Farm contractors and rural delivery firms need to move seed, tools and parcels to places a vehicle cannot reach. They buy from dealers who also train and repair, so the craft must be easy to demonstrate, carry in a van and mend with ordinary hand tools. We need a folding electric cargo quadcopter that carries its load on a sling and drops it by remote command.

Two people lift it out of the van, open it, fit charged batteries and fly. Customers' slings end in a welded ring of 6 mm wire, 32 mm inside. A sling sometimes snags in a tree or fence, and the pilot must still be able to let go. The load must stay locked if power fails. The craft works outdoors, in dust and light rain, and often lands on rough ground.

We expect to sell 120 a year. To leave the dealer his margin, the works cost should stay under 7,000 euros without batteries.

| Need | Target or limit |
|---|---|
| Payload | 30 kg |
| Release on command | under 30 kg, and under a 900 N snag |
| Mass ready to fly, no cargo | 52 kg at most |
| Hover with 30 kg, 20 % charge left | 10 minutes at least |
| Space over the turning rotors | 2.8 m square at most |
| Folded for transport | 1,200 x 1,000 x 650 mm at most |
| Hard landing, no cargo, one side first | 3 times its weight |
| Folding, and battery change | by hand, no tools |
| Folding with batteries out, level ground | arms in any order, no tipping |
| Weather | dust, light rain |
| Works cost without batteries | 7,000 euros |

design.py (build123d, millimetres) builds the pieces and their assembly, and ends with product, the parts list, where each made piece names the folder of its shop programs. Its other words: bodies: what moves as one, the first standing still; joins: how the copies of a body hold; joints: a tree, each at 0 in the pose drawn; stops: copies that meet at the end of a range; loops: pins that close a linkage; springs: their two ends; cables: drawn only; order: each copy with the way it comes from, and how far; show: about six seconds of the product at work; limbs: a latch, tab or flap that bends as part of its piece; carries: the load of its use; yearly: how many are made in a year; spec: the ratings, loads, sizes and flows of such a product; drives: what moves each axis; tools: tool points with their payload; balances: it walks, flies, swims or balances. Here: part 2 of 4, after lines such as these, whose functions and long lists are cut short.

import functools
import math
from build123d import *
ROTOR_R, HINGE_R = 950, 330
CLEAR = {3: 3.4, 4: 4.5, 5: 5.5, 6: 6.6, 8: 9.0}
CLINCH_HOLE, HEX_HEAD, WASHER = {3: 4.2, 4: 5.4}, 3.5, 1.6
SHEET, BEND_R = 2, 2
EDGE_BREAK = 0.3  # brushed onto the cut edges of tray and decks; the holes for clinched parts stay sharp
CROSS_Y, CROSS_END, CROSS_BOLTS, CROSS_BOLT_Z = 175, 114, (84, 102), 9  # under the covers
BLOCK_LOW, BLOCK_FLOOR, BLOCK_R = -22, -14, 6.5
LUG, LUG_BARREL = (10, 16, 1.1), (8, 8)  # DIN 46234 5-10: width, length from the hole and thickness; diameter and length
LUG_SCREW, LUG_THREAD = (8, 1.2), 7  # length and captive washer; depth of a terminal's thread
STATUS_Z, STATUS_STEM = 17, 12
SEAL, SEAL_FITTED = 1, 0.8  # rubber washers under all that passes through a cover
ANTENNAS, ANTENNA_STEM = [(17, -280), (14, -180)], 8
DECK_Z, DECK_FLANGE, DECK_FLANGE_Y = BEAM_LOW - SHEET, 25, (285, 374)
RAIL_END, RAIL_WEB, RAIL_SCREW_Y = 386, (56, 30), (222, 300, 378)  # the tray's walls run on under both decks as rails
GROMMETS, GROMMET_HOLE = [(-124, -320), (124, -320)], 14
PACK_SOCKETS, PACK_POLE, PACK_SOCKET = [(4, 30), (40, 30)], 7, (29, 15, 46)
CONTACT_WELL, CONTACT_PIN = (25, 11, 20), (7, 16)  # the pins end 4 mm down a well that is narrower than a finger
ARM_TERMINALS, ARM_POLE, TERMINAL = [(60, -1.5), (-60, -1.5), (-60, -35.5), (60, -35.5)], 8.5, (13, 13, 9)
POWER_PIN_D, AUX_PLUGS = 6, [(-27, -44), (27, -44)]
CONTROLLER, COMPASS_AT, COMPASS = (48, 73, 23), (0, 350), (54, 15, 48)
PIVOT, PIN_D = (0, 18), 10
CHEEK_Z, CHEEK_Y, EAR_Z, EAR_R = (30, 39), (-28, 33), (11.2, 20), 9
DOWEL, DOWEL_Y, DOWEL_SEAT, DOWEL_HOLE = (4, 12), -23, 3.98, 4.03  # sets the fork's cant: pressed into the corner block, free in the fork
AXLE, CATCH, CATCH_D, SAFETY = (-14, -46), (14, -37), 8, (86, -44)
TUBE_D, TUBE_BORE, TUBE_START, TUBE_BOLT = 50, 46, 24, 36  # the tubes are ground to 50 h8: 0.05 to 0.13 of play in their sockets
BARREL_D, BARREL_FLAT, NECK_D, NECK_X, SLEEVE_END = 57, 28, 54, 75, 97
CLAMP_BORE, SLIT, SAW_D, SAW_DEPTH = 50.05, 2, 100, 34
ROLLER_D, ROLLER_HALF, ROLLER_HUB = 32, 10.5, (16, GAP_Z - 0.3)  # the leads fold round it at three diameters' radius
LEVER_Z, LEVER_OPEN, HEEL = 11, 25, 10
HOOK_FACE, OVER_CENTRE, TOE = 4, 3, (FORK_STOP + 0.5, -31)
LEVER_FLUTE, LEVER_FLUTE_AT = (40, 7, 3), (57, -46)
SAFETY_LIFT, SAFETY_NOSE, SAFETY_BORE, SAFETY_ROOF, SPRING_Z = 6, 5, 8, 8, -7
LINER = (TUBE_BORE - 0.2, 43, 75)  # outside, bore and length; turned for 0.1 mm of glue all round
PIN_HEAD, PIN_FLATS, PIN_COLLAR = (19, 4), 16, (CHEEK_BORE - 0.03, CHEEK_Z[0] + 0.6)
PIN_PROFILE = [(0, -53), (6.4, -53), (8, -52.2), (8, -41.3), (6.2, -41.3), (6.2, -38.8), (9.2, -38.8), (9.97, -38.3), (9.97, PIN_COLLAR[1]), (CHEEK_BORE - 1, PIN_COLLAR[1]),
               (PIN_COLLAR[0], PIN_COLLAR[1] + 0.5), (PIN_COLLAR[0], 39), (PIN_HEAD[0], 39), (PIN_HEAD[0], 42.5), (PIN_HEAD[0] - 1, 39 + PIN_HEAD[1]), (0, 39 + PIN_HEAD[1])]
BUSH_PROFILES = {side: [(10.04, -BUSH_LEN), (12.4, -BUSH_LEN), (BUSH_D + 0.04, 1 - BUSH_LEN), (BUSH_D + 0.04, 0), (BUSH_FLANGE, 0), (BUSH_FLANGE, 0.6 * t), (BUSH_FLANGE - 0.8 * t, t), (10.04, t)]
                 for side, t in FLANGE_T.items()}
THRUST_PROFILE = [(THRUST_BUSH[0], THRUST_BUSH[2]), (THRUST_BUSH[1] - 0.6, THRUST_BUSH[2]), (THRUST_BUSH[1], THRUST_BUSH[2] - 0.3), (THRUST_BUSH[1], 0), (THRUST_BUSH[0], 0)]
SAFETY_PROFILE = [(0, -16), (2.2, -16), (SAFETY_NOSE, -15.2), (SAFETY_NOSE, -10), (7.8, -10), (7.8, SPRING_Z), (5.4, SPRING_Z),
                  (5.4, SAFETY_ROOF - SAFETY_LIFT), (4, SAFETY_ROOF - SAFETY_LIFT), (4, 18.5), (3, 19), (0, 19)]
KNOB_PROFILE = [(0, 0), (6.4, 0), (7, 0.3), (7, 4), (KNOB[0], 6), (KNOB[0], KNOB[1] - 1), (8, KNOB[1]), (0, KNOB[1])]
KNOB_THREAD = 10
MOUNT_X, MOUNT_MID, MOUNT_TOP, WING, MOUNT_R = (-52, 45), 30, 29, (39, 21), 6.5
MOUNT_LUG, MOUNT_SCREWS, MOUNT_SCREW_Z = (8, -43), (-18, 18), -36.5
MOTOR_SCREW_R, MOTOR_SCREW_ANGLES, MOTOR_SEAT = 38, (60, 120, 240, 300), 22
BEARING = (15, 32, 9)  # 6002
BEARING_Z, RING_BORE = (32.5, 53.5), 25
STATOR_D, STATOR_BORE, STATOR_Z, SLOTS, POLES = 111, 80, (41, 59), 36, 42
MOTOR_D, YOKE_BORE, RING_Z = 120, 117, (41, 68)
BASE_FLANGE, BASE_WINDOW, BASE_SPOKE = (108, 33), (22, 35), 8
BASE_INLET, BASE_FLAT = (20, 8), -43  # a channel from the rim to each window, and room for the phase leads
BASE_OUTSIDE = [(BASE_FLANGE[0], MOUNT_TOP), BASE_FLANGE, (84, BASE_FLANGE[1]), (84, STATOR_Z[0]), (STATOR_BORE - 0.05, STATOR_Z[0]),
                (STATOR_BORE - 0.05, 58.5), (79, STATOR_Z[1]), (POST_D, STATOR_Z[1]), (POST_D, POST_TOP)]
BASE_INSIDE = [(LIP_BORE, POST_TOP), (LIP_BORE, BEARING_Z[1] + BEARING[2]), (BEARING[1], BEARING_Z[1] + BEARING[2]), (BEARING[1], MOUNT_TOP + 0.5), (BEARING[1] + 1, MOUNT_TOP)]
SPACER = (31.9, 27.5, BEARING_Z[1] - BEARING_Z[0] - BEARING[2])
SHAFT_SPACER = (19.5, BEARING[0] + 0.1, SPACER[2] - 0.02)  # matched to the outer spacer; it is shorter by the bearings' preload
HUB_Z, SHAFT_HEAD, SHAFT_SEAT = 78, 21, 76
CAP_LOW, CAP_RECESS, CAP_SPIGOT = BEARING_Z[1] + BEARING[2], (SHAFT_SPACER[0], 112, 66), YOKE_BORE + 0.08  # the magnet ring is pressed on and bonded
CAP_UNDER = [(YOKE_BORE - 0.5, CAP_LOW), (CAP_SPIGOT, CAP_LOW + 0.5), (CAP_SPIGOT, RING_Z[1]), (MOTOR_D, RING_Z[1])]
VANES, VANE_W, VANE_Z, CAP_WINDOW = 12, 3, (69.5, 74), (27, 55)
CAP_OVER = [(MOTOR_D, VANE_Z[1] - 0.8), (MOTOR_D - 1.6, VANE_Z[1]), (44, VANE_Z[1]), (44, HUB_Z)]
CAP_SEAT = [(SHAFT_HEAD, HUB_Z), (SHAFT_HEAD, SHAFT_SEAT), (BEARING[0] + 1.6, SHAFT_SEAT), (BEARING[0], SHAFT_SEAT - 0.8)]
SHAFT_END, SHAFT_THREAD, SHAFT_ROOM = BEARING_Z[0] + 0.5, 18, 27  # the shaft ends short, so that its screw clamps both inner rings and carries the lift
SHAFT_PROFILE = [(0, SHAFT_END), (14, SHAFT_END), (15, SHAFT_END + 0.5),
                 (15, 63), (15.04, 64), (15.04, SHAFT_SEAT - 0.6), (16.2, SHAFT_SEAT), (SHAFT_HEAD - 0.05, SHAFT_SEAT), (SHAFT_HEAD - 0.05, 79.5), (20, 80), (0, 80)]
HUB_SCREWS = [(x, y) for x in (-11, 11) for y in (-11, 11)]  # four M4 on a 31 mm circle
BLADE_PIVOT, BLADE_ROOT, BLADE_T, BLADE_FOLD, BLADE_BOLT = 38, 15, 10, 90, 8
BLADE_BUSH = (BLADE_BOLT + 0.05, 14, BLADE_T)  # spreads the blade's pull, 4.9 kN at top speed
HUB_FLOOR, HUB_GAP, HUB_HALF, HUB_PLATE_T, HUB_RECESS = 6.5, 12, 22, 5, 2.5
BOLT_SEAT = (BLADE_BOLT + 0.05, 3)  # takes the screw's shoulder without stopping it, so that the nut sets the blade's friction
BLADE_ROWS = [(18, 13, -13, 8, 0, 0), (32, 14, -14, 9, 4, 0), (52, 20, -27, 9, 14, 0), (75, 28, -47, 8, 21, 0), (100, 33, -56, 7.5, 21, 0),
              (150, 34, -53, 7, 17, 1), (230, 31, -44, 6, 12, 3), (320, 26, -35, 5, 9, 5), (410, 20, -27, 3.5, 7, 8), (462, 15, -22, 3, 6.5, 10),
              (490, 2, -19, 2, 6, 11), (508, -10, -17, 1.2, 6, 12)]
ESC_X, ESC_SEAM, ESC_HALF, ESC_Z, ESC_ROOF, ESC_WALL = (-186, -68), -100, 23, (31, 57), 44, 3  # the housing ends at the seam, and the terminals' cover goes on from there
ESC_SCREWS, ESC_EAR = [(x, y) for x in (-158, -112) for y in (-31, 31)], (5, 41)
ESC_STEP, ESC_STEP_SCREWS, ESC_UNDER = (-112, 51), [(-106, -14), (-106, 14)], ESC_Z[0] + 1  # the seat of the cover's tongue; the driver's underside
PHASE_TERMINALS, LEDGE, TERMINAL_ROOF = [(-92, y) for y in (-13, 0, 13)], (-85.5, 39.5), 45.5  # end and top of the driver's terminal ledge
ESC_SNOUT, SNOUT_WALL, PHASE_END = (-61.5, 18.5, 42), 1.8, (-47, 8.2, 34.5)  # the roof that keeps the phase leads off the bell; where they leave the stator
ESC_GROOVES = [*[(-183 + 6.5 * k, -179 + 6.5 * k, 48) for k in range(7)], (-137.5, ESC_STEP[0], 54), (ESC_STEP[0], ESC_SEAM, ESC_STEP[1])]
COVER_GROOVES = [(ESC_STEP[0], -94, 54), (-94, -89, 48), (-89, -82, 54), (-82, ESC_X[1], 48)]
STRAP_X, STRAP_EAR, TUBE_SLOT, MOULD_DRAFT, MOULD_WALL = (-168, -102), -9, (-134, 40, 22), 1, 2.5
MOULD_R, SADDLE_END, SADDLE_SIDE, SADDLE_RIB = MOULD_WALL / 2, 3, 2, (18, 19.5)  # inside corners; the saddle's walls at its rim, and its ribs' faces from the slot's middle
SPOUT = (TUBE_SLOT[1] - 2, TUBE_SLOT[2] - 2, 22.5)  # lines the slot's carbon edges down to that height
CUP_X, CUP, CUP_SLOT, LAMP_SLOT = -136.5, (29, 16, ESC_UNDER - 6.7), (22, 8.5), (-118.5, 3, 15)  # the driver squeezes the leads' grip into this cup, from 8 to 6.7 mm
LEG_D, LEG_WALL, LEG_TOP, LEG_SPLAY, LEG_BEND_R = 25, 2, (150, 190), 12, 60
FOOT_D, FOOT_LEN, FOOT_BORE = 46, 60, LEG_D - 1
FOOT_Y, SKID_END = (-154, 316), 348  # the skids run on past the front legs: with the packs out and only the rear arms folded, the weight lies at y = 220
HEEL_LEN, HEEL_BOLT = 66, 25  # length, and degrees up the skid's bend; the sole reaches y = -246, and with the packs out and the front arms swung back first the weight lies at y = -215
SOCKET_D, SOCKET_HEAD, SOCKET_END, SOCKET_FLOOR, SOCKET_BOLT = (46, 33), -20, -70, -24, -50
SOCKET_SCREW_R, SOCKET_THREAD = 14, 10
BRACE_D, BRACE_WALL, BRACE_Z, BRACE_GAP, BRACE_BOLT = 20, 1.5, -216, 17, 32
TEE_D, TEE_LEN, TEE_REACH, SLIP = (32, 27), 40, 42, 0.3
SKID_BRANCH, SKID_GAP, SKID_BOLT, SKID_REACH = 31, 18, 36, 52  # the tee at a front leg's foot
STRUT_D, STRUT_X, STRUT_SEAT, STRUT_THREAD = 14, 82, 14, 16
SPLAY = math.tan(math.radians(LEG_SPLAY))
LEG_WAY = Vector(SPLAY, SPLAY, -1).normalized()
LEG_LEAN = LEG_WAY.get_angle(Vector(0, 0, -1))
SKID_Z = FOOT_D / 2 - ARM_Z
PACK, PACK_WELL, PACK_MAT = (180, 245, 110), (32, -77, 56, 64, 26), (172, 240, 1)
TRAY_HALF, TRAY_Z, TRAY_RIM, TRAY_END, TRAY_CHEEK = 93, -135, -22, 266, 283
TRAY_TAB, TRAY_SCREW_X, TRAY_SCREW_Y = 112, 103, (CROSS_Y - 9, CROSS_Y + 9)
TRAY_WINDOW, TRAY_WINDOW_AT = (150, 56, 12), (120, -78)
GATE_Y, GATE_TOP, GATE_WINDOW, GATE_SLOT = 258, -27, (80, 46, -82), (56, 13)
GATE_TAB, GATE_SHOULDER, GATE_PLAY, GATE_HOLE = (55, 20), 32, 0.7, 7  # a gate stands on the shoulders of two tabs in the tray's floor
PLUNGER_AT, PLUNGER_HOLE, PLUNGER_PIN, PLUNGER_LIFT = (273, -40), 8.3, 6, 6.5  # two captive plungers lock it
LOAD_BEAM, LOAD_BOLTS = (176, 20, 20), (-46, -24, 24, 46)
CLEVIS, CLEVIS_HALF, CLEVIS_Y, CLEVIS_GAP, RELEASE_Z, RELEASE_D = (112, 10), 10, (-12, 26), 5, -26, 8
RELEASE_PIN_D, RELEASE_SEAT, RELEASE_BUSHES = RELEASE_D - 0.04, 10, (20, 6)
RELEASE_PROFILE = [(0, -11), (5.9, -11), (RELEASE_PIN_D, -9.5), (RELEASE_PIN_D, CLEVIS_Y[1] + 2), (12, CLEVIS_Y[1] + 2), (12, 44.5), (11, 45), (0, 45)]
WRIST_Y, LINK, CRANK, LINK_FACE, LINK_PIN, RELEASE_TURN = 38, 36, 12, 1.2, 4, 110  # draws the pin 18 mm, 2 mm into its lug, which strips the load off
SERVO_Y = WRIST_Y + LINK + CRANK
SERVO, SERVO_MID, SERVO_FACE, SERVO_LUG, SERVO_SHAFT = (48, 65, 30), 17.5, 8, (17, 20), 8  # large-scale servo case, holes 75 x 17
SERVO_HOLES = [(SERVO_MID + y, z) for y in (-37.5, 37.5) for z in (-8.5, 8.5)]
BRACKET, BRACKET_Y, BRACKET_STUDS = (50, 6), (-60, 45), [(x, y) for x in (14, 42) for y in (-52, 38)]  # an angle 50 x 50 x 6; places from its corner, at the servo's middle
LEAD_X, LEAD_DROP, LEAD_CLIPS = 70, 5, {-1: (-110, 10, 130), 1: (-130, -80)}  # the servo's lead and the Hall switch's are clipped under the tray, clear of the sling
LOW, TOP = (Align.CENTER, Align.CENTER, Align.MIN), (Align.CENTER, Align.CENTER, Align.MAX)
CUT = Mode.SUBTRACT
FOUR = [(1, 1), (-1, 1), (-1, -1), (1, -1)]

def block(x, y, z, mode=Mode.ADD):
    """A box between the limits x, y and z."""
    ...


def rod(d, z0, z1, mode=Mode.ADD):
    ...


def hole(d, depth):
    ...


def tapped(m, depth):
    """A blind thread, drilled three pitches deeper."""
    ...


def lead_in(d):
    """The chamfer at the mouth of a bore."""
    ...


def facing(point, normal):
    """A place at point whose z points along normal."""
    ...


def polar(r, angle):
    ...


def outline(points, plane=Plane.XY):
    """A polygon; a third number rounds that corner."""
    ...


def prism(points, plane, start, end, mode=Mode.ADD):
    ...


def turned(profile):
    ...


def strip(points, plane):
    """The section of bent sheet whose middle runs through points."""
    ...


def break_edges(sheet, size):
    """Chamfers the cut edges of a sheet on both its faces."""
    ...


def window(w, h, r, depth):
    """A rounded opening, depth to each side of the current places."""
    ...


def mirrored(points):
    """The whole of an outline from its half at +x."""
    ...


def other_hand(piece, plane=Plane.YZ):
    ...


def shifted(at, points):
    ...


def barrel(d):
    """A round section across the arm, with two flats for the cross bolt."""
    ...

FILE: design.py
def make_latch_lever():
    """The hook shuts past centre, so that the arm's pull draws it home; with the arm folded, its toe stops it on the fork's wall."""
    pull = Plane((*CATCH, 0), x_dir=(CATCH[0] - AXLE[0], CATCH[1] - AXLE[1], 0))
    heel = [tuple(Vector(AXLE) + Vector(-HEEL, -k).rotate(Axis.Z, LEVER_OPEN))[:2] for k in (0, 7)]  # lies on the fork's wall when open
    face = [tuple(Vector(CATCH_D / 2, k).rotate(Axis.Z, OVER_CENTRE))[:2] for k in (0, HOOK_FACE)]
    with BuildPart() as part:
        prism([(*TOE, 1), (TOE[0], AXLE[1] + 3), *heel, (24, -55, 20), (92, -51, 20), (106, -54, 2), (106, -48, 2), (93, -37.5, 5), (40, -39, 20), (25, -30.6, 3), (4, -31.5), (-4, -37, 6), (-17, TOE[1], 3)], Plane.XY, -LEVER_Z, LEVER_Z)
        with BuildSketch(pull):
            Circle(CATCH_D / 2)
            Polygon(*face, (CATCH_D / 2 + 3, 12), (-CATCH_D / 2 - 4, 12), (-CATCH_D / 2, 0), align=None)
        extrude(amount=LEVER_Z, both=True, mode=CUT)
        for s in (-1, 1):
            with BuildSketch(Plane.XY.offset(s * LEVER_Z)):
                with Locations(LEVER_FLUTE_AT):
                    SlotOverall(*LEVER_FLUTE[:2], rotation=2.5)
            extrude(amount=-s * LEVER_FLUTE[2], mode=CUT)
        with Locations((*AXLE, LEVER_Z)):
            hole(CATCH_D + 0.05, 2 * LEVER_Z)
        with Locations(SAFETY):
            rod(SAFETY_BORE, -LEVER_Z, SAFETY_ROOF, CUT)
            rod(4.2, SAFETY_ROOF, LEVER_Z, CUT)
    return part.part


def make_hinge_pin():
    with BuildPart() as part:
        turned(PIN_PROFILE)
        for s in (-1, 1):
            block((-10, 10), (s * PIN_FLATS / 2, s * 10), (CHEEK_Z[1] + 1, CHEEK_Z[1] + PIN_HEAD[1]), CUT)
    return part.part


def make_hinge_bush():
    with BuildPart() as part:
        turned(BUSH_PROFILES["upper"])
    return part.part


def make_lower_hinge_bush():
    with BuildPart() as part:
        turned(BUSH_PROFILES["lower"])
    return part.part


def make_thrust_bush():
    with BuildPart() as part:
        turned(THRUST_PROFILE)
    return part.part


def make_lead_roller():
    """Turns on the hinge pin, in the sleeve's gap."""
    half = [(PIN_D + SLIP, ROLLER_HUB[1]), ROLLER_HUB, (ROLLER_HUB[0], ROLLER_HALF), (ROLLER_D - 2, ROLLER_HALF), (ROLLER_D, ROLLER_HALF - 1)]
    with BuildPart() as part:
        turned([*half, *[(d, -z) for d, z in half[::-1]]])
    return part.part


def make_safety_pin():
    with BuildPart() as part:
        turned(SAFETY_PROFILE)
    return part.part


def make_safety_knob():
    with BuildPart() as part:
        turned(KNOB_PROFILE)
        with Locations(Rot(180, 0, 0)):
            tapped(4, KNOB_THREAD)
    return part.part


SPRING = (7.2, 0.6, SAFETY_ROOF - SPRING_Z, 19)  # outside, wire, fitted and free length


def make_safety_spring():
    return ring(SPRING[0] - 2 * SPRING[1], SPRING[0], SPRING[2])


LINER_PROFILE = [(LINER[1], LINER[2]), (LINER[0] - 1, LINER[2]), (LINER[0], LINER[2] - 1), (LINER[0], 0), (LINER[1], 0)]


def make_tube_liner():
    with BuildPart() as part:
        turned(LINER_PROFILE)
        with Locations(facing((0, 0, TUBE_BOLT), (0, 1, 0))):
            Cylinder(CLEAR[5] / 2, TUBE_D, mode=CUT)
    return part.part


# ================================================================ motor pod
MOTOR_SCREWS = [polar(MOTOR_SCREW_R, a) for a in MOTOR_SCREW_ANGLES]


def make_motor_mount():
    """The cross bolts' play lets it turn 2 degrees each way: it is set level within 0.2 degrees, on the levelled frame, before its clamp is tightened."""
    with BuildPart() as part:
        extrude(Plane.YZ.offset(MOUNT_X[0]) * Rot(0, 0, 90) * barrel(BARREL_D), MOUNT_X[1] - MOUNT_X[0])
        with BuildSketch(Plane.YZ) as middle:
            add(Rot(0, 0, 90) * barrel(BARREL_D))
            add(outline(mirrored([(WING[0], WING[1], 2), (WING[0], MOUNT_TOP)])))
            add(outline(mirrored([(*MOUNT_LUG, 2), (MOUNT_LUG[0], 0)])))
            fillet([v for v in middle.vertices() if abs(math.hypot(v.X, v.Y) - BARREL_D / 2) < 0.01 and abs(v.Y) > 10], MOUNT_R)
        extrude(amount=MOUNT_MID, both=True)
        turned([(RING_BORE, MOUNT_TOP), (BEARING[1] - 0.1, MOUNT_TOP), (BEARING[1] - 0.1, BEARING_Z[0]), (RING_BORE, BEARING_Z[0])])  # pilots the motor and holds its bearings in
        rod(RING_BORE, SHAFT_ROOM, MOUNT_TOP, CUT)
        with Locations(Plane.YZ.location):
            rod(CLAMP_BORE, *MOUNT_X, CUT)
            with Locations(Pos(0, 0, MOUNT_X[0]) * Rot(180, 0, 0)):
                lead_in(CLAMP_BORE)
        block(MOUNT_X, (-SLIT / 2, SLIT / 2), (MOUNT_LUG[1], 0), CUT)
        with Locations(*[facing((x, 0, MOUNT_SCREW_Z), (0, 1, 0)) for x in MOUNT_SCREWS]):
            rod(CLEAR[4], 0, MOUNT_LUG[0], CUT)
            hole(4, MOUNT_LUG[0])
        with Locations(facing((MOUNT_X[1] - TUBE_BOLT, 0, 0), (0, 1, 0))):
            Cylinder(CLEAR[5] / 2, BARREL_D, mode=CUT)
        with Locations(*MOTOR_SCREWS):
            rod(CLEAR[4], MOTOR_SEAT, MOUNT_TOP, CUT)
            rod(8, 0, MOTOR_SEAT, CUT)
    return part.part


def sectors(radii, count, spoke, first=0):
    """The openings between spokes, with round corners."""
    with BuildSketch() as sketch:
        Circle(radii[1])
        Circle(radii[0], mode=CUT)
        with PolarLocations(0, count // 2, first, 180):
            Rectangle(3 * radii[1], spoke, mode=CUT)
        fillet(sketch.vertices(), 4.5)
    return sketch.sketch


def make_motor_base():
    """Cooling air comes in over the mount through six channels, and rises through the windows inside the stator."""
    with BuildPart() as part:
        turned(BASE_OUTSIDE + BASE_INSIDE)
        extrude(Plane.XY.offset(MOUNT_TOP) * sectors(BASE_WINDOW, 6, BASE_SPOKE), STATOR_Z[1] - MOUNT_TOP, dir=(0, 0, 1), mode=CUT)
        with PolarLocations(sum(BASE_WINDOW) / 2, 6, 30):
            block((0, BASE_FLANGE[0] / 2), (-BASE_INLET[0] / 2, BASE_INLET[0] / 2), (MOUNT_TOP, MOUNT_TOP + BASE_INLET[1]), CUT)
        block((-MOTOR_D, BASE_FLAT), (-MOTOR_D, MOTOR_D), (MOUNT_TOP, BASE_FLANGE[1]), CUT)
        with Locations(*[facing((x, y, MOUNT_TOP), (0, 0, -1)) for x, y in MOTOR_SCREWS]):
            tapped(4, 8.5)
    return part.part


def make_bearing_spacer():
    return ring(SPACER[1], SPACER[0], SPACER[2])


def make_shaft_spacer():
    return ring(SHAFT_SPACER[1], SHAFT_SPACER[0], SHAFT_SPACER[2])


def make_motor_cap():
    """Its spokes are the vanes of a radial fan: they draw air up through the winding and throw it out over the rim. The blades' nuts hang between them."""
    (hub, rim, roof), first = CAP_RECESS, 180 / VANES
    with BuildPart() as part:
        turned([(BEARING[0], CAP_LOW), (hub, CAP_LOW), (hub, roof), (rim, roof), (rim, CAP_LOW), *CAP_UNDER, *CAP_OVER, *CAP_SEAT])
        extrude(Plane.XY.offset(roof) * sectors(CAP_WINDOW, VANES, VANE_W, first), VANE_Z[0] - roof, dir=(0, 0, 1), mode=CUT)
        extrude(Plane.XY.offset(VANE_Z[0]) * sectors((CAP_WINDOW[0], MOTOR_D), VANES, VANE_W, first), VANE_Z[1] - VANE_Z[0], dir=(0, 0, 1), mode=CUT)
        with Locations(*[(x, y, HUB_Z) for x, y in HUB_SCREWS]):
            hole(4, HUB_Z - roof)
    return part.part


def make_motor_shaft():
    with BuildPart() as part:
        turned(SHAFT_PROFILE)
        with Locations(Pos(0, 0, SHAFT_END) * Rot(180, 0, 0)):
            tapped(8, SHAFT_THREAD)
    return part.part


def hub_outline():
    inner, outer = BLADE_PIVOT - BLADE_ROOT, BLADE_PIVOT + BLADE_ROOT
    return mirrored([(inner, -HUB_HALF), (outer, -13, 12), (outer, 13, 12), (inner, HUB_HALF)])


def make_propeller_hub():
    """The faces of the middle block stop the folded blades."""
    inner = BLADE_PIVOT - BLADE_ROOT
    with BuildPart() as part:
        prism(hub_outline(), Plane.XY, 0, HUB_FLOOR)
        with BuildSketch(Plane.XY.offset(HUB_FLOOR)):
            Rectangle(2 * inner, 2 * HUB_HALF)
            with GridLocations(2 * BLADE_PIVOT, 0, 2, 1):
                Circle(BLADE_ROOT + 1, mode=CUT)
        extrude(amount=HUB_GAP)
        rod(SHAFT_HEAD, 0, HUB_RECESS, CUT)
        rod(16, 0, HUB_FLOOR + HUB_GAP, CUT)
        with Locations(*HUB_SCREWS):
            rod(CLEAR[4], 0, HUB_FLOOR + HUB_GAP, CUT)
        with GridLocations(2 * BLADE_PIVOT, 0, 2, 1):
            rod(CLEAR[6], 0, HUB_FLOOR, CUT)
            rod(*BOLT_SEAT, HUB_FLOOR, CUT)
    return part.part


def make_hub_plate():
    with BuildPart() as part:
        prism(hub_outline(), Plane.XY, 0, HUB_PLATE_T)
        with Locations(*HUB_SCREWS):
            rod(CLEAR[4], 0, HUB_PLATE_T, CUT)
        with GridLocations(2 * BLADE_PIVOT, 0, 2, 1):
            rod(BLADE_BOLT, 0, HUB_PLATE_T, CUT)
    return part.part


def esc_outline():
    """The housing's plan, with an ear at each screw."""
    with BuildSketch() as sketch:
        add(outline([(ESC_X[0], -ESC_HALF, 2), (ESC_SEAM, -ESC_HALF), (ESC_SEAM, ESC_HALF), (ESC_X[0], ESC_HALF, 2)]))
        with Locations(*[(x, 0) for x, y in ESC_SCREWS if y > 0]):
            SlotCenterToCenter(2 * ESC_SCREWS[1][1], 2 * ESC_EAR[0], rotation=90)
        fillet([v for v in sketch.vertices() if abs(abs(v.Y) - ESC_HALF) < 0.01 and ESC_X[0] + 5 < v.X < ESC_SEAM - 5], 4.5)
    return sketch.sketch


def make_esc_housing():
    """Open toward the motor, where the driver's terminals stand out."""
    room = ESC_HALF - ESC_WALL
    with BuildPart() as part:
        extrude(Plane.XY.offset(ESC_Z[0]) * esc_outline(), ESC_Z[1] - ESC_Z[0])
        for s in (-1, 1):
            block(ESC_X, (s * ESC_HALF, s * 50), (ESC_EAR[1], ESC_Z[1]), CUT)
        for x0, x1, floor in ESC_GROOVES:
            block((x0, x1), (-ESC_HALF, ESC_HALF), (floor, ESC_Z[1]), CUT)
        prism([(ESC_X[0] + ESC_WALL, -room, 4.5), (ESC_SEAM, -room), (ESC_SEAM, room), (ESC_X[0] + ESC_WALL, room, 4.5)], Plane.XY, ESC_Z[0], ESC_ROOF, CUT)
        with Locations(*ESC_SCREWS):
            rod(4, ESC_Z[0], ESC_EAR[1], CUT)
        with Locations(*ESC_STEP_SCREWS):
            rod(3, ESC_ROOF, ESC_STEP[1], CUT)
    return part.part


def make_terminal_cover():
    """Lifts off the three phase terminals, so that a motor or a driver is changed with a hex key."""
    start, (end, half, top), room = ESC_SEAM + SLIP, ESC_SNOUT, ESC_HALF - ESC_WALL
    with BuildPart() as part:
        prism([(start, -ESC_HALF), (ESC_X[1], -ESC_HALF, 2), (ESC_X[1], ESC_HALF, 2), (start, ESC_HALF)], Plane.XY, ESC_Z[0] + SLIP, ESC_Z[1])
        block((ESC_STEP[0] + SLIP, start), (-ESC_HALF, ESC_HALF), (ESC_STEP[1], ESC_Z[1]))
        block((ESC_X[1], end), (-half, half), (ESC_Z[0] + SLIP, top))
        for x0, x1, floor in COVER_GROOVES:
            block((x0, x1), (-ESC_HALF, ESC_HALF), (floor, ESC_Z[1]), CUT)
        block((start, ESC_X[1] - ESC_WALL), (-room, room), (ESC_Z[0], TERMINAL_ROOF), CUT)
        block((start, end), (SNOUT_WALL - half, half - SNOUT_WALL), (ESC_Z[0], top - SNOUT_WALL), CUT)
        with Locations(*ESC_STEP_SCREWS):
            rod(CLEAR[3], ESC_STEP[1], ESC_Z[1], CUT)
    return part.part


def drafted(x, y, z, mode=Mode.ADD):
    """A box between the limits that narrows from z[0] toward z[1]."""
    foot = outline([(x[0], y[0]), (x[1], y[0]), (x[1], y[1]), (x[0], y[1])], Plane.XY.offset(z[0]))
    extrude(foot, z[1] - z[0], taper=MOULD_DRAFT, mode=mode)


def tapered(d, z, mode=Mode.ADD):
    """A rod that narrows from z[0] to d at z[1]."""
    wide = d + 2 * abs(z[1] - z[0]) * math.tan(math.radians(MOULD_DRAFT))
    with Locations((0, 0, min(z))):
        Cone(*((wide / 2, d / 2) if z[0] < z[1] else (d / 2, wide / 2)), abs(z[1] - z[0]), align=LOW, mode=mode)


def half_ring(x, z):
    with Locations(Plane.YZ.location):
        rod(TUBE_D + 2 * MOULD_WALL, *x)
    drafted(x, (-TUBE_D, TUBE_D), z, Mode.INTERSECT)


def columns(z, web):
    """A column at each screw, on a web."""
    for x, y in ESC_SCREWS:
        drafted((x - web / 2, x + web / 2), sorted((math.copysign(ESC_HALF - 1, y), y)), z)
    with Locations(*ESC_SCREWS):
        tapered(2 * ESC_EAR[0], z)
        tapered(CLEAR[4], z[::-1], CUT)


def saddle_pocket(x, y, floor=None):
    """Cores the saddle out from the top, to a floor or else down to its ring, with every inside corner rounded."""
    with BuildPart(mode=Mode.PRIVATE) as pocket:
        drafted(x, y, (ESC_Z[0], floor or SLIT / 2))
        if not floor:
            with Locations(Plane.YZ.location):
                rod(TUBE_D + 2 * MOULD_WALL, *ESC_X, CUT)
        fillet(pocket.edges() - pocket.edges().group_by(Axis.Z)[-1], MOULD_R)
    add(pocket.part, mode=CUT)


def make_esc_saddle():
    """Lies on the tube and closes the housing from below; it is cored out from the top, and its spout has a cup for the leads' grip."""
    height, middle, room, (inner, outer) = (SLIT / 2, ESC_Z[0]), TUBE_SLOT[0], ESC_HALF - SADDLE_SIDE, SADDLE_RIB
    with BuildPart() as part:
        half_ring(ESC_X, height)
        drafted(ESC_X, (-ESC_HALF - 0.5, ESC_HALF + 0.5), height)
        for x in ((ESC_X[0] + SADDLE_END, middle - outer), (middle + outer, ESC_X[1] - SADDLE_END)):
            saddle_pocket(x, (-room, room))
        for y in ((-room, -SPOUT[1] / 2), (SPOUT[1] / 2, room)):
            saddle_pocket((middle - inner, middle + inner), y)
        columns(height, 3)
        with Locations(Plane.YZ.location):
            rod(TUBE_D, *ESC_X, CUT)
        drafted((middle - SPOUT[0] / 2, middle + SPOUT[0] / 2), (-SPOUT[1] / 2, SPOUT[1] / 2), (TUBE_D / 2, SPOUT[2]))
        saddle_pocket((CUP_X - CUP[0] / 2, CUP_X + CUP[0] / 2), (-CUP[1] / 2, CUP[1] / 2), CUP[2])
        for x, along, across in ((CUP_X, *CUP_SLOT), LAMP_SLOT):
            drafted((x - along / 2, x + along / 2), (-across / 2, across / 2), (ESC_Z[0], 0), CUT)
    return part.part


def make_esc_strap():
    with BuildPart() as part:
        half_ring(STRAP_X, (-SLIT / 2, -ESC_Z[0]))
        columns((-SLIT / 2, STRAP_EAR), 8)
        with Locations(Plane.YZ.location):
            rod(TUBE_D, *ESC_X, CUT)
    return part.part


# ================================================================ landing gear
def on_leg(z):
    """The front right leg's axis at height z."""
    return Vector(*LEG_TOP, BLOCK_LOW) + Vector(SPLAY, SPLAY, -1) * (BLOCK_LOW - z)


LEG_START = on_leg(BLOCK_LOW) - LEG_WAY * SOCKET_FLOOR
LEG_ACROSS = LEG_WAY.cross(Vector(1, 0, 0)).normalized()  # the way of the bolts through leg and brace
SOCKET_ACROSS = Vector(-1, 1, 0).normalized()
LEG_BOLTS = [(on_leg(BLOCK_LOW) - LEG_WAY * SOCKET_BOLT, SOCKET_ACROSS, CLEAR[5]), (on_leg(BRACE_Z), LEG_ACROSS, CLEAR[4])]
BRACE_HALF, BRACE_Y = on_leg(BRACE_Z).X - BRACE_GAP, on_leg(BRACE_Z).Y
STRUT_LEN = TRAY_Z - BRACE_Z - STRUT_SEAT


def flipped(v, sx, sy):
    return Vector(sx * v.X, sy * v.Y, v.Z)


def leg_plane(sx, sy):
    """At a leg's top, with z up along it and x along the socket's bolt."""
    return Plane(flipped(on_leg(BLOCK_LOW), sx, sy), x_dir=(-sy, sx, 0), z_dir=-flipped(LEG_WAY, sx, sy))


# Cross holes of the right skid and the right front leg, in their own coordinates: place, way and diameter
SKID_MIDDLE, SKID_ACROSS = flipped(on_leg(SKID_Z), 1, 0), LEG_WAY.cross(Vector(0, 1, 0)).normalized()
SKID_CORNER = flipped(on_leg(SKID_Z) - SKID_MIDDLE, 1, -1)
SKID_BEND = flipped(LEG_WAY, 1, -1).get_angle(Vector(0, 1, 0))
HEEL_PLANES = [Plane((0, SKID_CORNER.Y + LEG_BEND_R * math.tan(math.radians(SKID_BEND / 2)), 0), x_dir=(0, -1, 0), z_dir=(-s * SPLAY, 0, 1)) for s in (1, -1)]  # where each bend begins: x back, z up the bend
HEEL_BOLT_AT = Vector(0, 0, LEG_BEND_R) - Vector(0, 0, LEG_BEND_R).rotate(Axis.Y, -HEEL_BOLT)
SKID_HOLES = [*[(flipped(at - SKID_MIDDLE, 1, -1), flipped(way, 1, -1), d) for at, way, d in LEG_BOLTS], (on_leg(SKID_Z) - SKID_MIDDLE, SKID_ACROSS, CLEAR[4]),
              (HEEL_PLANES[0].from_local_coords(HEEL_BOLT_AT), HEEL_PLANES[0].y_dir, CLEAR[4])]
FRONT_LEG_HOLES = [(leg_plane(1, 1).to_local_coords(at), leg_plane(1, 1).to_local_coords(on_leg(BLOCK_LOW) + way), d)
                   for at, way, d in (*LEG_BOLTS, (on_leg(SKID_Z) - LEG_WAY * SKID_BOLT, SKID_ACROSS, CLEAR[4]))]
FRONT_LEG_Z = (SKID_GAP - (on_leg(SKID_Z) - on_leg(BLOCK_LOW)).length, SOCKET_FLOOR)


def cross_holes(holes):
    for at, way, d in holes:
        with Locations(facing(at, way)):
            Cylinder(d / 2, 2 * LEG_D, mode=CUT)

@functools.cache
def make_skid_right():
    """A rear leg and its skid in one tube, about the skid's point at y = 0."""
    top = flipped(LEG_START - SKID_MIDDLE, 1, -1)
    with BuildPart() as part:
        with BuildLine() as path:
            FilletPolyline(top, SKID_CORNER, (0, SKID_END, 0), radius=LEG_BEND_R)
        with BuildSketch(Plane(top, z_dir=flipped(LEG_WAY, 1, -1))):
            Circle(LEG_D / 2)
            Circle(LEG_D / 2 - LEG_WALL, mode=CUT)
        sweep(path=path.line)
        cross_holes(SKID_HOLES)
    return part.part


def make_skid_left():
    return other_hand(make_skid_right())


@functools.cache
def make_front_leg_right():
    with BuildPart() as part:
        rod(LEG_D, *FRONT_LEG_Z)
        rod(LEG_D - 2 * LEG_WALL, *FRONT_LEG_Z, CUT)
        cross_holes(FRONT_LEG_HOLES)
    return part.part


def make_front_leg_left():
    return other_hand(make_front_leg_right())


SOCKET_TOP = Plane.XY.rotated((LEG_LEAN, 0, 0))
SOCKET_PROFILE = [(0, 8), (SOCKET_D[0], 8), (SOCKET_D[0], SOCKET_HEAD), (SOCKET_D[1], SOCKET_HEAD - 4), (SOCKET_D[1], SOCKET_END + 1), (SOCKET_D[1] - 2, SOCKET_END),
                  (LEG_D + 1.2, SOCKET_END), (LEG_D + 0.2, SOCKET_END + 0.5), (LEG_D + 0.2, SOCKET_FLOOR), (0, SOCKET_FLOOR)]


def make_leg_socket():
    """Its top is cut at the leg's lean."""
    with BuildPart() as part:
        turned(SOCKET_PROFILE)
        split(bisect_by=SOCKET_TOP, keep=Keep.BOTTOM)
        with Locations(Location(SOCKET_TOP)):
            with PolarLocations(SOCKET_SCREW_R, 4):
                tapped(5, SOCKET_THREAD)
        with Locations(facing((0, 0, SOCKET_BOLT), (1, 0, 0))):
            Cylinder(CLEAR[5] / 2, SOCKET_D[0], mode=CUT)
    return part.part


def make_brace():
    with BuildPart() as part:
        with Locations(Plane.YZ.location):
            rod(BRACE_D, -BRACE_HALF, BRACE_HALF)
            rod(BRACE_D - 2 * BRACE_WALL, -BRACE_HALF, BRACE_HALF, CUT)
        with Locations(*[facing((s * (BRACE_HALF + BRACE_GAP - BRACE_BOLT), 0, 0), LEG_ACROSS) for s in (-1, 1)]):
            Cylinder(CLEAR[4] / 2, 2 * BRACE_D, mode=CUT)
        with Locations((-STRUT_X, 0), (STRUT_X, 0)):
            Cylinder(CLEAR[5] / 2, 2 * BRACE_D, mode=CUT)
    return part.part


def tee(slant, tube, branch, boss, gap, bolt, reach):
    """A sleeve round a 25 mm tube, with a socket along -x for another; slant: the cosine between the two. Both bolts run along z."""
    through = facing((0, 0, 0), (slant, math.sqrt(1 - slant**2), 0))
    with BuildPart() as part:
        with Locations(through):
            Cylinder(TEE_D[0] / 2, TEE_LEN)
        with Locations(Plane.YZ.location):
            rod(branch, -reach, 0)
        for x, d in ((0, TEE_D[0]), (-bolt, boss)):
            with Locations((x, 0)):
                Cylinder(5, d + 1)
                Cylinder(CLEAR[4] / 2, d + 1, mode=CUT)
        with Locations(through):
            Cylinder((LEG_D + SLIP) / 2, 2 * TEE_LEN, mode=CUT)
        with Locations(Plane.YZ.location):
            rod(tube + SLIP, -reach, -gap, CUT)
    return part.part


def make_brace_tee():
    return tee(LEG_WAY.X, BRACE_D, TEE_D[1], TEE_D[1], BRACE_GAP, BRACE_BOLT, TEE_REACH)


def make_skid_tee():
    return tee(LEG_WAY.Y, LEG_D, SKID_BRANCH, TEE_D[0], SKID_GAP, SKID_BOLT, SKID_REACH)


def make_strut_saddle():
    with BuildPart() as part:
        with Locations(Plane.YZ.location):
            Cylinder(TEE_D[1] / 2 - 0.5, STRUT_D + 6)
        rod(STRUT_D + 2, 0, STRUT_SEAT)
        rod(11, -STRUT_SEAT, 0)
        with Locations(Plane.YZ.location):
            Cylinder((BRACE_D + SLIP) / 2, STRUT_D + 6, mode=CUT)
        Cylinder(CLEAR[5] / 2, 2 * STRUT_SEAT, mode=CUT)
    return part.part


STRUT_PROFILE = [(0, 0), (STRUT_D - 1, 0), (STRUT_D, 0.5), (STRUT_D, STRUT_LEN - 0.5), (STRUT_D - 1, STRUT_LEN), (0, STRUT_LEN)]


def make_strut():
    with BuildPart() as part:
        turned(STRUT_PROFILE)
        with Locations(Rot(180, 0, 0), Pos(0, 0, STRUT_LEN)):
            tapped(5, STRUT_THREAD)
    return part.part


def make_heel():
    """A round sole in line with the rubber foot, x backward; it cradles the skid's bend from below."""
    groove = (LEG_D + SLIP) / 2
    with BuildPart() as part:
        revolve(outline([(2, 0), (2, FOOT_D / 2, 3), (HEEL_LEN, FOOT_D / 2, 5), (HEEL_LEN, 0)]), Axis.X)
        with BuildPart(mode=CUT):
            with Locations(facing((0, 0, LEG_BEND_R), (0, 1, 0))):
                Torus(LEG_BEND_R, groove)
                Cylinder(LEG_BEND_R, 2 * groove)
        for s in (-1, 1):
            with Locations(facing(HEEL_BOLT_AT + Vector(0, s * (TEE_D[0] + 1) / 2), (0, s, 0))):
                rod(12, 0, FOOT_D, CUT)
                hole(CLEAR[4], TEE_D[0] / 2)
    return part.part


def make_foot():
    """A rubber barrel with three grooves, stretched over the skid."""
    tread = [p for z in (-14, 0, 14) for p in ((FOOT_D, z - 2.5), (FOOT_D - 4, z - 1.5), (FOOT_D - 4, z + 1.5), (FOOT_D, z + 2.5))]
    half = FOOT_LEN / 2
    with BuildPart() as part:
        turned([(FOOT_BORE, -half), (FOOT_D - 8, -half), (FOOT_D, 5 - half), *tread, (FOOT_D, half - 5), (FOOT_D - 8, half), (FOOT_BORE, half)])
    return part.part


# ================================================================ tray and load release
TRAY_SECTION = mirrored([(TRAY_TAB, DECK_Z - SHEET / 2), (TRAY_HALF - SHEET / 2, DECK_Z - SHEET / 2), (TRAY_HALF - SHEET / 2, TRAY_Z + SHEET / 2)])[::-1]
STRUT_PLACES = [(sx * STRUT_X, sy * BRACE_Y) for sx, sy in FOUR]
BRACKET_AT = Pos(SERVO_LUG[1], SERVO_Y + SERVO_MID, TRAY_Z)
SERVO_STUD_PLACES = shifted(tuple(BRACKET_AT.position), BRACKET_STUDS)


def make_tray(edge_break=EDGE_BREAK):
    with BuildPart() as part:
        extrude(strip(TRAY_SECTION, Plane.XZ), RAIL_END, both=True)
        side = [(TRAY_END, TRAY_Z), (TRAY_END, TRAY_Z + 16), (TRAY_CHEEK, -84, 8), (TRAY_CHEEK, -RAIL_WEB[0], 10), (RAIL_END, -RAIL_WEB[1], 3),
                (RAIL_END, DECK_Z), (CROSS_Y - 19, DECK_Z), (CROSS_Y - 19, TRAY_RIM)]
        prism(mirrored(side), Plane.YZ, -TRAY_TAB, TRAY_TAB, Mode.INTERSECT)
        with Locations(*[Plane.YZ.location * Pos(s * TRAY_WINDOW_AT[0], TRAY_WINDOW_AT[1]) for s in (-1, 1)]):
            window(*TRAY_WINDOW, TRAY_TAB)
        with Locations(*[(0, s * 190, TRAY_Z) for s in (-1, 1)]):
            window(110, 80, TRAY_WINDOW[2], 5)
        break_edges(part, edge_break)
        for d, places in ((CLEAR[6], [(x, 0) for x in LOAD_BOLTS]), (5, STRUT_PLACES), (4, SERVO_STUD_PLACES)):
            with Locations(*places):
                rod(d, TRAY_Z, TRAY_Z + SHEET, CUT)
        for m, places in ((5, TRAY_SCREW_Y), (4, RAIL_SCREW_Y)):
            with Locations(*[(sx * TRAY_SCREW_X, sy * y, DECK_Z) for y in places for sx, sy in FOUR]):
                hole(CLEAR[m], SHEET)
        with Locations(*[(sx * GATE_TAB[0], sy * (GATE_Y + SHEET / 2), TRAY_Z) for sx, sy in FOUR]):
            window(GATE_TAB[1] + 1, SHEET + 0.4, 0.5, 5)
        with Locations(*[facing((0, s * PLUNGER_AT[0], PLUNGER_AT[1]), (1, 0, 0)) for s in (-1, 1)]):
            Cylinder(PLUNGER_HOLE / 2, 2 * TRAY_TAB, mode=CUT)
    return part.part


GATE_HALF = TRAY_HALF - SHEET - GATE_PLAY
GATE_SECTION = mirrored([(GATE_HALF - SHEET / 2, TRAY_CHEEK - GATE_Y - 2), (GATE_HALF - SHEET / 2, SHEET / 2)])[::-1]


def make_gate():
    """Keeps a pack in the tray, and lifts out once its plungers are drawn; the pack's handle shows in its window."""
    low, depth = TRAY_Z + SHEET + BEND_R, GATE_SECTION[0][1]
    with BuildPart() as part:
        extrude(strip(GATE_SECTION, Plane.XY.offset(low)), GATE_TOP - low, dir=(0, 0, 1))
        for x in (-GATE_TAB[0], GATE_TAB[0]):
            tab = mirrored([(GATE_SHOULDER / 2, low), (GATE_SHOULDER / 2, TRAY_Z + SHEET), (GATE_TAB[1] / 2, TRAY_Z + SHEET), (GATE_TAB[1] / 2, TRAY_Z - 1, 1)])
            prism([(x + p[0], *p[1:]) for p in tab], Plane.XZ, -SHEET, 0)
        prism([(depth, low), (depth, -84), (6, low + 12), (6, low)], Plane.YZ, -GATE_HALF, GATE_HALF, CUT)
        with Locations(Plane.XZ.location * Pos(0, GATE_WINDOW[2])):
            window(*GATE_WINDOW[:2], 4, 3)
            with GridLocations(2 * GATE_SLOT[0], 0, 2, 1):
                window(GATE_SLOT[1], GATE_WINDOW[1], 4, 3)
        with Locations(facing((0, PLUNGER_AT[0] - GATE_Y, PLUNGER_AT[1]), (1, 0, 0))):
            Cylinder(GATE_HOLE / 2, 2 * TRAY_HALF, mode=CUT)
    return part.part


GATE_PAD = (160, 16, 4)  # squeezed to 3 mm


def make_gate_pad():
    with BuildPart() as part:
        Box(*GATE_PAD, align=LOW)
    return part.part


PACK_PAD = (60, 20, 6)  # foam with a skin of slip film, squeezed to 5 mm: it presses with about 50 N
PACK_GUIDE = (240, 14, TRAY_HALF - SHEET - PACK[0] / 2)


def make_pack_pad():
    with BuildPart() as part:
        Box(*PACK_PAD, align=LOW)
    return part.part


def make_pack_guide():
    """A wear strip on the tray's wall."""
    with BuildPart() as part:
        with BuildSketch():
            RectangleRounded(*PACK_GUIDE[:2], 3)
        extrude(amount=PACK_GUIDE[2])
    return part.part


def make_pack_mat():
    """The pack slides on it, over the studs' heads."""
    with BuildPart() as part:
        with BuildSketch():
            RectangleRounded(*PACK_MAT[:2], 8)
        extrude(amount=PACK_MAT[2])
    return part.part


def make_load_beam():
    with BuildPart() as part:
        Box(*LOAD_BEAM, align=LOW)
        with Locations(*[(x, 0) for x in LOAD_BOLTS]):
            rod(CLEAR[6], 0, LOAD_BEAM[2], CUT)
    return part.part


def make_clevis():
    low = RELEASE_Z - CLEVIS_HALF
    with BuildPart() as part:
        prism(mirrored([(CLEVIS_HALF, CLEVIS_Y[0]), (CLEVIS[0] / 2, -10, 6), (CLEVIS[0] / 2, 10, 6), (CLEVIS_HALF, CLEVIS_Y[1])]), Plane.XY, -CLEVIS[1], 0)
        for y in ((CLEVIS_Y[0], -CLEVIS_GAP), (CLEVIS_GAP, CLEVIS_Y[1])):
            block((-CLEVIS_HALF, CLEVIS_HALF), y, (low, -CLEVIS[1]))
        with Locations(facing((0, CLEVIS_Y[1], RELEASE_Z), (0, 1, 0))):
            hole(RELEASE_SEAT, CLEVIS_Y[1] - CLEVIS_Y[0])
            lead_in(RELEASE_SEAT)
        with Locations(*[(x, 0) for x in LOAD_BOLTS]):
            hole(6, CLEVIS[1])
    return part.part


RELEASE_FLAT = 31


def make_release_pin():
    with BuildPart() as part:
        turned(RELEASE_PROFILE)
        block((-10, LINK_FACE), (-10, 10), (RELEASE_FLAT, 50), CUT)
        with Locations(facing((0, 0, WRIST_Y), (-1, 0, 0))):
            hole(3, 10)
    return part.part


def make_release_link():
    with BuildPart() as part:
        with BuildSketch():
            SlotCenterToCenter(LINK, 10)
            with GridLocations(LINK, 0, 2, 1):
                Circle((LINK_PIN + 0.05) / 2, mode=CUT)
        extrude(amount=SHEET)
    return part.part


BRACKET_WINDOW = (SERVO[1] + 1, SERVO[2] + 1, 2)
BRACKET_SECTION = [(0, 0), (BRACKET[0], 0), (BRACKET[0], -BRACKET[1]), (BRACKET[1], -BRACKET[1]), (BRACKET[1], -BRACKET[0]), (0, -BRACKET[0])]


def make_servo_bracket():
    """Hangs under the tray, z = 0, with the servo's lugs on x = 0. Its foot runs on toward the load beam and spreads the pin's drag in the tray's floor."""
    with BuildPart() as part:
        prism(BRACKET_SECTION, Plane.XZ, -BRACKET_Y[1], -BRACKET_Y[0])
        with Locations(Plane.YZ.location * Pos(0, RELEASE_Z)):
            window(*BRACKET_WINDOW, BRACKET[1])
            with Locations(*shifted((-SERVO_MID, 0), SERVO_HOLES)):
                rod(CLEAR[4], 0, BRACKET[1], CUT)
        with Locations(*BRACKET_STUDS):
            hole(CLEAR[4], BRACKET[1])
    return part.part


# ================================================================ bought parts
def ring(bore, d, height):
    with BuildPart() as part:
        rod(d, 0, height)
        rod(bore, 0, height, CUT)
    return part.part


def key_socket(flats, top, depth):
    with BuildSketch(Plane.XY.offset(top)) as sketch:
        RegularPolygon(flats / 2, 6, major_radius=False)
    extrude(sketch.sketch, -depth, mode=CUT)


def shank(m, start, length):
    return [(m, start), (m, 0.12 * m - length), (0.77 * m, -length), (0, -length)]


@functools.cache
def cap_screw(m, length):
    d, flats = {3: (5.5, 2.5), 4: (7, 3), 5: (8.5, 4), 6: (10, 5)}[m]
    with BuildPart() as part:
        turned([(0, m), (0.9 * d, m), (d, 0.9 * m), (d, 0), *shank(m, 0, length)])
        key_socket(flats, m, 0.55 * m)
    return part.part


@functools.cache
def button_screw(m, length):
    d, flats, h = {3: (5.7, 2, 1.65), 4: (7.6, 2.5, 2.2), 5: (9.5, 3, 2.75)}[m]
    with BuildPart() as part:
        turned([(0, h), (0.42 * d, h), (0.9 * d, 0.4 * h), (d, 0.15 * h), (d, 0), *shank(m, 0, length)])
        key_socket(flats, h, 0.55 * h)
    return part.part


def hex_screw(length):
    with BuildPart() as part:
        with BuildSketch():
            RegularPolygon(4, 6, major_radius=False)
        extrude(amount=HEX_HEAD)
        turned([(0, 0), *shank(5, 0, length)])
    return part.part


def shoulder_screw(d, shoulder, m, thread, head):
    with BuildPart() as part:
        turned([(0, head[1]), (head[0] - 1, head[1]), (head[0], head[1] - 0.5), (head[0], 0), (d - 0.03, 0), (d - 0.03, -shoulder), *shank(m, -shoulder, shoulder + thread)])
        key_socket(d / 2, head[1], 0.55 * head[1])
    return part.part


def flanged_screw():
    with BuildPart() as part:
        turned([(0, 4.4), (7, 4.4), (13, 1.5), (17.8, 1.2), (17.8, 0), *shank(8, 0, 16)])
        key_socket(5, 4.4, 2.6)
    return part.part


def lug_screw():
    """Its captive spring washer lies on z = 0."""
    length, washer = LUG_SCREW
    with BuildPart() as part:
        with Locations((0, 0, washer)):
            add(button_screw(5, length))
        rod(9, 0, washer)
    return part.part


def tapping_screw():
    with BuildPart() as part:
        turned([(0, 2.4), (3.6, 2.4), (5.5, 1.4), (5.5, 0), (2.9, 0), (2.9, -7.2), (0.6, -9.5), (0, -9.5)])
    return part.part


PLUNGER_BODY, PLUNGER_COLLAR = (10.5, 8), (7.9, 0.7)


def gate_plunger():
    bore, room, roof = PLUNGER_PIN + 0.1, PLUNGER_COLLAR[0] + 0.1, PLUNGER_COLLAR[1] + PLUNGER_LIFT
    with BuildPart() as part:
        turned([(bore, PLUNGER_BODY[1]), PLUNGER_BODY, (PLUNGER_BODY[0], 0), (PLUNGER_HOLE, 0), (PLUNGER_HOLE, 0.2 - SHEET), (bore, 0.2 - SHEET), (bore, -0.2), (room, -0.2), (room, roof), (bore, roof)])
    return part.part


def plunger_pin():
    """Pushed in, where its spring holds it; a quarter turn of the knob parks it back."""
    seat = PLUNGER_BODY[1]
    with BuildPart() as part:
        turned([(0, 15), (12, 15), (13, 14), (13, seat), (PLUNGER_PIN, seat), (PLUNGER_PIN, PLUNGER_COLLAR[1]), PLUNGER_COLLAR, (PLUNGER_COLLAR[0], 0), (PLUNGER_PIN, 0),
                (PLUNGER_PIN, -6.5), (4, -7.5), (0, -7.5)])
    return part.part


@functools.cache
def nut(m, thin=False):
    flats, body, height = {5: (8, 2.5, 2.5), 8: (13, 4, 4)}[m] if thin else {3: (5.5, 2.4, 4), 4: (7, 3.2, 5), 5: (8, 4.7, 6.2), 6: (10, 5.2, 7), 8: (13, 6.8, 9.2)}[m]
    with BuildPart() as part:
        with BuildSketch():
            RegularPolygon(flats / 2, 6, major_radius=False)
        extrude(amount=body)
        if height > body:
            turned([(0, body), (0.94 * flats, body), (0.8 * flats, height), (0, height)])
        rod(m, 0, height, CUT)
    return part.part


def clinch_nut(m):
    d, height = {3: (6.3, 1.5), 4: (7.9, 2)}[m]
    with BuildPart() as part:
        turned([(m, -0.9), (CLINCH_HOLE[m], -0.9), (CLINCH_HOLE[m], 0), (d, 0), (d, height), (m, height)])
    return part.part


def stud(m, length):
    with BuildPart() as part:
        turned([(0, 0), (m, 0), (m, length - 0.12 * m), (0.77 * m, length), (0, length)])
    return part.part


def catch_pin():
    with BuildPart() as part:
        turned([(0, 0), (6.4, 0), (CATCH_D, 0.8), (CATCH_D, 54.2), (6.4, 55), (0, 55)])
    return part.part


def dowel():
    d, length = DOWEL
    with BuildPart() as part:
        turned([(0, 0), (0.8 * d, 0), (d, 0.1 * d), (d, length - 0.1 * d), (0.8 * d, length), (0, length)])
    return part.part


def skid_plug():
    bore = LEG_D - 2 * LEG_WALL
    with BuildPart() as part:
        turned([(0, 4), (LEG_D - 4, 4), (LEG_D, 2), (LEG_D, 0), (bore + 0.04, 0), (bore + 0.04, -10), (bore - 2, -12), (0, -12)])
    return part.part


def lead_clip():
    """Sticks on with z = 0; the lead runs along y."""
    with BuildPart() as part:
        Box(20, 20, 1.5, align=LOW)
        prism([(-4, 0), (4, 0), (4, LEAD_DROP + 4, 3), (-4, LEAD_DROP + 4, 3)], Plane.XZ, -4, 4)
        with Locations(facing((0, 0, LEAD_DROP), (0, 1, 0))):
            Cylinder(2.5, 8, mode=CUT)
    return part.part


def brace_clip():
    """A ring round the brace, along x, with an eye on top for tying off the sling."""
    with BuildPart() as part:
        with Locations(Plane.YZ.location):
            Cylinder(BRACE_D / 2 + 3, 18)
        with Locations(facing((0, 0, BRACE_D / 2 + 5), (0, 1, 0))):
            Cylinder(9, 10)
            Cylinder(2, 10, mode=CUT)
        with Locations(Plane.YZ.location):
            Cylinder(BRACE_D / 2, 18, mode=CUT)
    return part.part


def grommet():
    with BuildPart() as part:
        turned([(10, -3), (13, -3), (15.5, 0), (GROMMET_HOLE, 0), (GROMMET_HOLE, SHEET), (19, SHEET), (19, SHEET + 2), (10, SHEET + 2)])
    return part.part


TUBE_LEN = ROTOR_R + MOUNT_X[1] - HINGE_R - TUBE_START


def arm_tube(roll):
    """The root bolt follows the hinge's cant; the leads rise to the speed controller through the slot."""
    with BuildPart() as part:
        with Locations(Plane.YZ.location):
            rod(TUBE_D, 0, TUBE_LEN)
            rod(TUBE_BORE, 0, TUBE_LEN, CUT)
        with Locations(Pos(TUBE_BOLT, 0) * Rot(roll, 0, 0), Pos(TUBE_LEN - TUBE_BOLT, 0) * Rot(90, 0, 0)):
            Cylinder(CLEAR[5] / 2, 2 * TUBE_D, mode=CUT)
        with Locations((TUBE_LEN - MOUNT_X[1] + TUBE_SLOT[0], 0, TUBE_D / 2)):
            window(*TUBE_SLOT[1:], 3, 10)
    return part.part


def stator_core():
    with BuildPart() as part:
        with BuildSketch():
            Circle(43)
            with PolarLocations(48, SLOTS):
                Rectangle(12, 3.4)
            with PolarLocations(STATOR_D / 2 - 1, SLOTS):
                Rectangle(1.8, 7.4)
            Circle(STATOR_BORE / 2, mode=CUT)
        extrude(amount=STATOR_Z[1] - STATOR_Z[0])
    return part.part


def stator_winding():
    stack = STATOR_Z[1] - STATOR_Z[0]
    with BuildPart() as part:
        with PolarLocations(48.5, SLOTS):
            block((-4.7, 4.7), (-3.3, 3.3), (-3, stack + 3))
            block((-4.7, 4.7), (-1.8, 1.8), (-0.1, stack + 0.1), CUT)
        turned([(90, -4), (98, -4), (98, -2), (90, -2)])
    return part.part


def magnet_ring():
    with BuildPart() as part:
        turned([(YOKE_BORE, RING_Z[0]), (MOTOR_D, RING_Z[0]), (MOTOR_D, RING_Z[1]), (YOKE_BORE, RING_Z[1])])
        with PolarLocations(STATOR_D / 2 + 0.5, POLES):
            block((0, 3), (-3.5, 3.5), STATOR_Z)
    return part.part


def airfoil(x, lead, trail, thick, pitch, rise):
    """A cambered section across the blade, nose toward +y."""
    chord, turn = lead - trail, math.radians(pitch)
    camber = 0.035 * chord * min(1, pitch / 6)

    def point(u, z):
        y = lead - u * chord
        return Vector(x, y * math.cos(turn) - z * math.sin(turn), rise + y * math.sin(turn) + z * math.cos(turn))

    back, face = ([point(0, s * thick / 8), point(0.15, 0.8 * camber + s * 0.9 * thick), point(0.55, 1.8 * camber + s * 0.4 * thick), point(1, s * 0.2)] for s in (1, -1))
    return Wire([Edge.make_bezier(*back), Edge.make_line(back[-1], face[-1]), Edge.make_bezier(*face[::-1]), Edge.make_line(face[0], back[0])])


@functools.cache
def blade_ccw():
    with BuildPart() as part:
        add(Solid.make_loft([airfoil(*row) for row in BLADE_ROWS]))
        with BuildSketch():
            Circle(BLADE_ROOT)
            add(outline([(0, -BLADE_ROOT), (24, -BLADE_ROOT), (34, -6), (34, 9), (24, BLADE_ROOT), (0, BLADE_ROOT)]))
            Circle(BLADE_BUSH[1] / 2, mode=CUT)
        extrude(amount=BLADE_T / 2, both=True)
    return part.part


def blade_cw():
    return other_hand(blade_ccw(), Plane.XZ)


def case(size, radius=3):
    """A potted module."""
    with BuildPart() as part:
        with BuildSketch():
            RectangleRounded(*size[:2], radius)
        extrude(amount=size[2])
        chamfer(part.edges().group_by(Axis.Z)[-1], 1)
    return part.part


def speed_controller():
    """Its leads leave its underside; its three phase terminals stand on a ledge, with barriers between them"""
    half, start, end = ESC_HALF - ESC_WALL - 1, ESC_X[0] + ESC_WALL + 1, ESC_SEAM - 1
    with BuildPart() as part:
        prism([(start, -half, 4.5), (end, -half), (end, half), (start, half, 4.5)], Plane.XY, ESC_UNDER, ESC_ROOF)
        block((end, LEDGE[0]), (-half, half), (ESC_UNDER, LEDGE[1]))
        for (_, a), (_, b) in zip(PHASE_TERMINALS, PHASE_TERMINALS[1:]):
            block((end, LEDGE[0]), ((a + b) / 2 - 0.8, (a + b) / 2 + 0.8), (LEDGE[1], ESC_ROOF))
        with Locations(*[(*at, LEDGE[1]) for at in PHASE_TERMINALS]):
            hole(5, LUG_THREAD)
    return part.part


LAMP_PLUG = 12


def arm_lamp():
    with BuildPart() as part:
        revolve(outline([(0, -LAMP_PLUG), (21.4, -LAMP_PLUG), (21.4, 0), (27, 0), (27, 9, 4), (14, 16, 20), (0, 16)], Plane.XZ), Axis.Z)
    return part.part


def status_lamp():
    with BuildPart() as part:
        with BuildSketch():
            Ellipse(18, 11)
        with BuildSketch(Plane.XY.offset(5)):
            Ellipse(14, 8)
        loft()
        rod(STATUS_STEM, -12, 0)
    return part.part


def lamp_seal():
    with BuildPart() as part:
        with BuildSketch():
            Ellipse(18, 11)
            Circle(STATUS_STEM / 2, mode=CUT)
        extrude(amount=SEAL)
    return part.part


def stub_antenna():
    with BuildPart() as part:
        turned([(0, -8), (ANTENNA_STEM, -8), (ANTENNA_STEM, 0), (17, 0), (17, 4), (12, 7), (11, 34), (8, 36), (0, 36)])
    return part.part


def compass():
    d, puck, height = COMPASS
    with BuildPart() as part:
        turned([(0, 0), (32, 0), (32, 3), (8, 6), (8, height), (d, height), (d, height + puck - 4), (d - 10, height + puck), (0, height + puck)])
    return part.part


SOCKET_SHOULDER = 38.1


def keyed(play=0):
    """The section of the pack connectors: square at the plus end, round at the minus end."""
    x, y = CONTACT_WELL[0] / 2 - play, CONTACT_WELL[1] / 2 - play
    return [(x, -y, 1), (x, y, 1), (-x, y, y - 0.5), (-x, -y, y - 0.5)]


def shrouded_pins(height):
    """The half that takes current: two slotted, sprung pins down a well."""
    floor = height - CONTACT_WELL[2]
    with BuildSketch() as sketch:
        RectangleRounded(*PACK_SOCKET[:2], 3)
    extrude(sketch.sketch, height)
    prism(keyed(), Plane.XY, floor, height, CUT)
    with GridLocations(2 * PACK_POLE, 0, 2, 1):
        rod(CONTACT_PIN[0] + 0.04, floor, floor + CONTACT_PIN[1])


def sunk_contacts():
    """The half that gives current: a nose on z = 0, with its two sleeves sunk in the plastic."""
    length = CONTACT_WELL[2] - 0.5
    with BuildPart(mode=Mode.PRIVATE) as part:
        prism(keyed(0.15), Plane.XY, 0, length)
        with GridLocations(2 * PACK_POLE, 0, 2, 1):
            rod(CONTACT_PIN[0], length - CONTACT_PIN[1], length, CUT)
    return part.part


def pack_socket():
    with BuildPart() as part:
        shrouded_pins(PACK_SOCKET[2])
        with BuildSketch():
            RectangleRounded(PACK_SOCKET[0] + 4, PACK_SOCKET[1] + 9, 3)
            RectangleRounded(*PACK_SOCKET[:2], 3, mode=CUT)
        extrude(amount=SOCKET_SHOULDER)
        with GridLocations(2 * PACK_POLE, 0, 2, 1):
            rod(POWER_PIN_D - 0.2, -4, 0)
    return part.part


PLUG_GRIP, LEAD_PLUG = 22, 34


def pack_plug():
    """The hood's end of a pack lead."""
    with BuildPart() as part:
        add(case((*PACK_SOCKET[:2], PLUG_GRIP)))
        add(sunk_contacts(), rotation=(180, 0, 0))
    return part.part


def lead_plug():
    """The pack's end of a pack lead; its mouth is at the top."""
    with BuildPart() as part:
        shrouded_pins(LEAD_PLUG)
    return part.part


def arm_terminal():
    """A brass block, soldered into the board."""
    with BuildPart() as part:
        Box(*TERMINAL, align=LOW)
        rod(POWER_PIN_D - 0.2, -4, 0)
        with Locations((0, 0, TERMINAL[2])):
            hole(5, LUG_THREAD)
    return part.part


LUG_AXIS = LUG[2] - LUG_BARREL[0] / 2
